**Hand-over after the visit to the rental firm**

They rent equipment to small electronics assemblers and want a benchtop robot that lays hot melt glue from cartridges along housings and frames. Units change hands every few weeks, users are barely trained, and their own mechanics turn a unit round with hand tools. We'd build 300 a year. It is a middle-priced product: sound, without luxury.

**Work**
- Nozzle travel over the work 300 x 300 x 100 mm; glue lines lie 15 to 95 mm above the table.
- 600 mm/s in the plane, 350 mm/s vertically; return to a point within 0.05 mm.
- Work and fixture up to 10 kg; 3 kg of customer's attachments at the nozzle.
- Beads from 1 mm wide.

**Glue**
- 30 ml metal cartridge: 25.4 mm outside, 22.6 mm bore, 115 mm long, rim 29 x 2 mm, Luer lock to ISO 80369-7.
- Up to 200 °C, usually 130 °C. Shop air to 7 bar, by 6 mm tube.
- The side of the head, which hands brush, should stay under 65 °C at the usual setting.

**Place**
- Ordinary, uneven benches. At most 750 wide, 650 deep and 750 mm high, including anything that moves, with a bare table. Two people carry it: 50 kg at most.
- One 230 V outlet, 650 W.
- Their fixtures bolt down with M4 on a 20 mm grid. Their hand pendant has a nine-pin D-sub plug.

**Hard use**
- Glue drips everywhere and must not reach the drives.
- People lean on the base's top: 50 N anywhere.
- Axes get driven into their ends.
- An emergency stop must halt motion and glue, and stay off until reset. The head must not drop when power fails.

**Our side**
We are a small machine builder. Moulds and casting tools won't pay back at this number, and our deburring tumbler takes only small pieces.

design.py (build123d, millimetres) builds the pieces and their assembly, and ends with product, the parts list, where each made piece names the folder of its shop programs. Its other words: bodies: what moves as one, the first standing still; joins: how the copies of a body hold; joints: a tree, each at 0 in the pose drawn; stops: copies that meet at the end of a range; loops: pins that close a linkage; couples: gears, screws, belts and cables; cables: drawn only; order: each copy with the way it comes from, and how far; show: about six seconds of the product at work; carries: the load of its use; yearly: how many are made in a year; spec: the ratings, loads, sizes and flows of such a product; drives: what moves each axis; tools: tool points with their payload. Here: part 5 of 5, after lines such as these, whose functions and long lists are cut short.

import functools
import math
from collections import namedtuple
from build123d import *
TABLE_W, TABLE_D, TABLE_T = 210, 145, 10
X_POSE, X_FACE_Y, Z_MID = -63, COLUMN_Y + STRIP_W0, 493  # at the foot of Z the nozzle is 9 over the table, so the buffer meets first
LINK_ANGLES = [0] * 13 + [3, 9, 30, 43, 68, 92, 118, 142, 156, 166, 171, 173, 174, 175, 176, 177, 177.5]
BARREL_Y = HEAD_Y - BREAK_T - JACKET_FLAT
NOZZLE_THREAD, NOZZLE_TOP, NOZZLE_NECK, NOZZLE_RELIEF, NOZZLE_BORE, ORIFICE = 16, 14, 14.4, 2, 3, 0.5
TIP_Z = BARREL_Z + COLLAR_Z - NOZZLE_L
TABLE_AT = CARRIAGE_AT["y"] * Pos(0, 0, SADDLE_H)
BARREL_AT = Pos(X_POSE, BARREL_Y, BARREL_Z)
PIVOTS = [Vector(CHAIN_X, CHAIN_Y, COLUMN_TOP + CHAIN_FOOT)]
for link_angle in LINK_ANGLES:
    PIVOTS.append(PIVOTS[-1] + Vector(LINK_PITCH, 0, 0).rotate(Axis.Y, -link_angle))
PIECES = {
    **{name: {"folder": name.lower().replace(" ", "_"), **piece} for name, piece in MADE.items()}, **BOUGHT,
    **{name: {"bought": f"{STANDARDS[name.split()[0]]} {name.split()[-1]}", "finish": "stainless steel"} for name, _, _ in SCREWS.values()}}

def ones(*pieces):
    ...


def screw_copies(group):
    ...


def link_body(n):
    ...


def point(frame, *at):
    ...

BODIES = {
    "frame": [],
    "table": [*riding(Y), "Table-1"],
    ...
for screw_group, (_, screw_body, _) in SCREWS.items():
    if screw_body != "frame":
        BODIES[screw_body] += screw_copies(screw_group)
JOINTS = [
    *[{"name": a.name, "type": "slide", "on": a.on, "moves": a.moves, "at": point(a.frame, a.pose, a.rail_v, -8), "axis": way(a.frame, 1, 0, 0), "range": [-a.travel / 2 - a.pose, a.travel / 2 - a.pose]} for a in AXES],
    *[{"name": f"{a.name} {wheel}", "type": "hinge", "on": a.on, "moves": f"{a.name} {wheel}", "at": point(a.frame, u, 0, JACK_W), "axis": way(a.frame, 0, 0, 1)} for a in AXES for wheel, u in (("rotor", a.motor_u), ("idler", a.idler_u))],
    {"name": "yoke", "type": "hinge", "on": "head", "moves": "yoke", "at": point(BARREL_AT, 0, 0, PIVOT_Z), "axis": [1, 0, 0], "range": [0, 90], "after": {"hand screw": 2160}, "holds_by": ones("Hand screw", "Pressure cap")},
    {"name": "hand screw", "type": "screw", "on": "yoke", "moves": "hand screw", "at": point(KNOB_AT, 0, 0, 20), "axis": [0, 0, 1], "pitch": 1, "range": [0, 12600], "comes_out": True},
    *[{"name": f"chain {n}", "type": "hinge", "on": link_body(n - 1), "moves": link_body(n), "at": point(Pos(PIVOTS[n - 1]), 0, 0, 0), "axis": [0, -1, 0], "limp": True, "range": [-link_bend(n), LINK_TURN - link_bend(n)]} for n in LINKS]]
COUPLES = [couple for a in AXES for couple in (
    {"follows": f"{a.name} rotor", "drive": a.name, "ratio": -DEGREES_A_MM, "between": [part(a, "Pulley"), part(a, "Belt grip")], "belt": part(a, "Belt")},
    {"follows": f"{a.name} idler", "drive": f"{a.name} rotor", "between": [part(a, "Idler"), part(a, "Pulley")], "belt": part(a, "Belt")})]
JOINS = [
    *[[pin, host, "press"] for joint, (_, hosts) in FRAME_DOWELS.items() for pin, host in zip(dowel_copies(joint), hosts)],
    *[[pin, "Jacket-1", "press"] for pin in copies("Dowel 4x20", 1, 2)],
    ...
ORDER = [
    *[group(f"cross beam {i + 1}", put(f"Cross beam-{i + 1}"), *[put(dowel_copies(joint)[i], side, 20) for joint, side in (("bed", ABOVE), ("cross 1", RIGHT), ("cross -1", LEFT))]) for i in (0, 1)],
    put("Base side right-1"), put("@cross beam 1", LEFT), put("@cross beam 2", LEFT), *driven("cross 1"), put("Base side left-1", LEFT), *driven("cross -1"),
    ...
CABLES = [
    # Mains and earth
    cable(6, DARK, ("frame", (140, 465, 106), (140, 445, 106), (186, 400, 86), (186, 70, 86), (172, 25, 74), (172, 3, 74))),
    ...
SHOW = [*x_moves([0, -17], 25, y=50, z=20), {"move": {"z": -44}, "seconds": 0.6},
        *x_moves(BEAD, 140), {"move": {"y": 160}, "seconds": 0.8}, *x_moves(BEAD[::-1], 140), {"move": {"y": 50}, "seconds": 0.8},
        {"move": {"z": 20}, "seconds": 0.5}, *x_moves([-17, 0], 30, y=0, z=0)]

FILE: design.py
product = {
    "name": "Benchtop hot melt glue dispensing robot",
    "yearly": 300,
    "pieces": PIECES,
    "bodies": BODIES,
    "joins": JOINS,
    "joints": JOINTS,
    "couples": COUPLES,
    "stops": [{"joint": "yoke", "at": 0, "between": ["Yoke-1", *screw_copies("yoke stop")]}, {"joint": "yoke", "at": 90, "between": ["Yoke-1", "Guard-1"]}],
    "loops": [{"between": [link_body(len(LINK_ANGLES)), "carriage"], "at": point(Pos(PIVOTS[-1]), 0, 0, 0), "axis": [0, 1, 0]}],
    # The X and Y belts are tensioned to 35 N a span. Z's is tensioned to 24 N on the bench, since the head's weight hangs on its motor's shaft too
    # The running forces are Y 45 N, X 26 N and Z 69 N; the motors' radial limit is 75 N at 20 from the flange
    # Rated: the torque at top speed on 24 V; peak: the holding torque; both over the pulley's pitch radius of 9.55 mm
    "drives": [
        {"joint": "y", "by": ones("Y stator", "Y rotor"), "rated": 85, "peak": 200, "speed": 600},
        {"joint": "x", "by": ones("X stator", "X rotor"), "rated": 70, "peak": 125, "speed": 600},
        {"joint": "z", "by": ones("Z stator", "Z rotor"), "rated": 90, "peak": 125, "speed": 350, "brake": True}],
    "tools": [{"on": "Nozzle-1", "at": [X_POSE, BARREL_Y, TIP_Z], "payload_kg": 3}, {"on": "Table-1", "at": point(TABLE_AT, 0, 0, TABLE_T), "payload_kg": 10}],
    "carries": [{"on": ["Table-1"], "newtons": 100}],
    "cables": CABLES,
    "order": ORDER,
    "show": SHOW,
    "spec": {
        "size": [614, 560, 668], "grams": 45000,
        "volts": 230, "watts": 650, "hot": {"Heating rod-1": 200, "Heating rod-2": 200},
        "loads": [{"in": "Cartridge-1", "bar": 7}],
        "flows": [{"of": "hot melt glue", "bar": 6, "in": point(BARREL_AT, 0, 0, -60), "out": [X_POSE, BARREL_Y, TIP_Z + 0.5], "bore": ORIFICE}]},
}
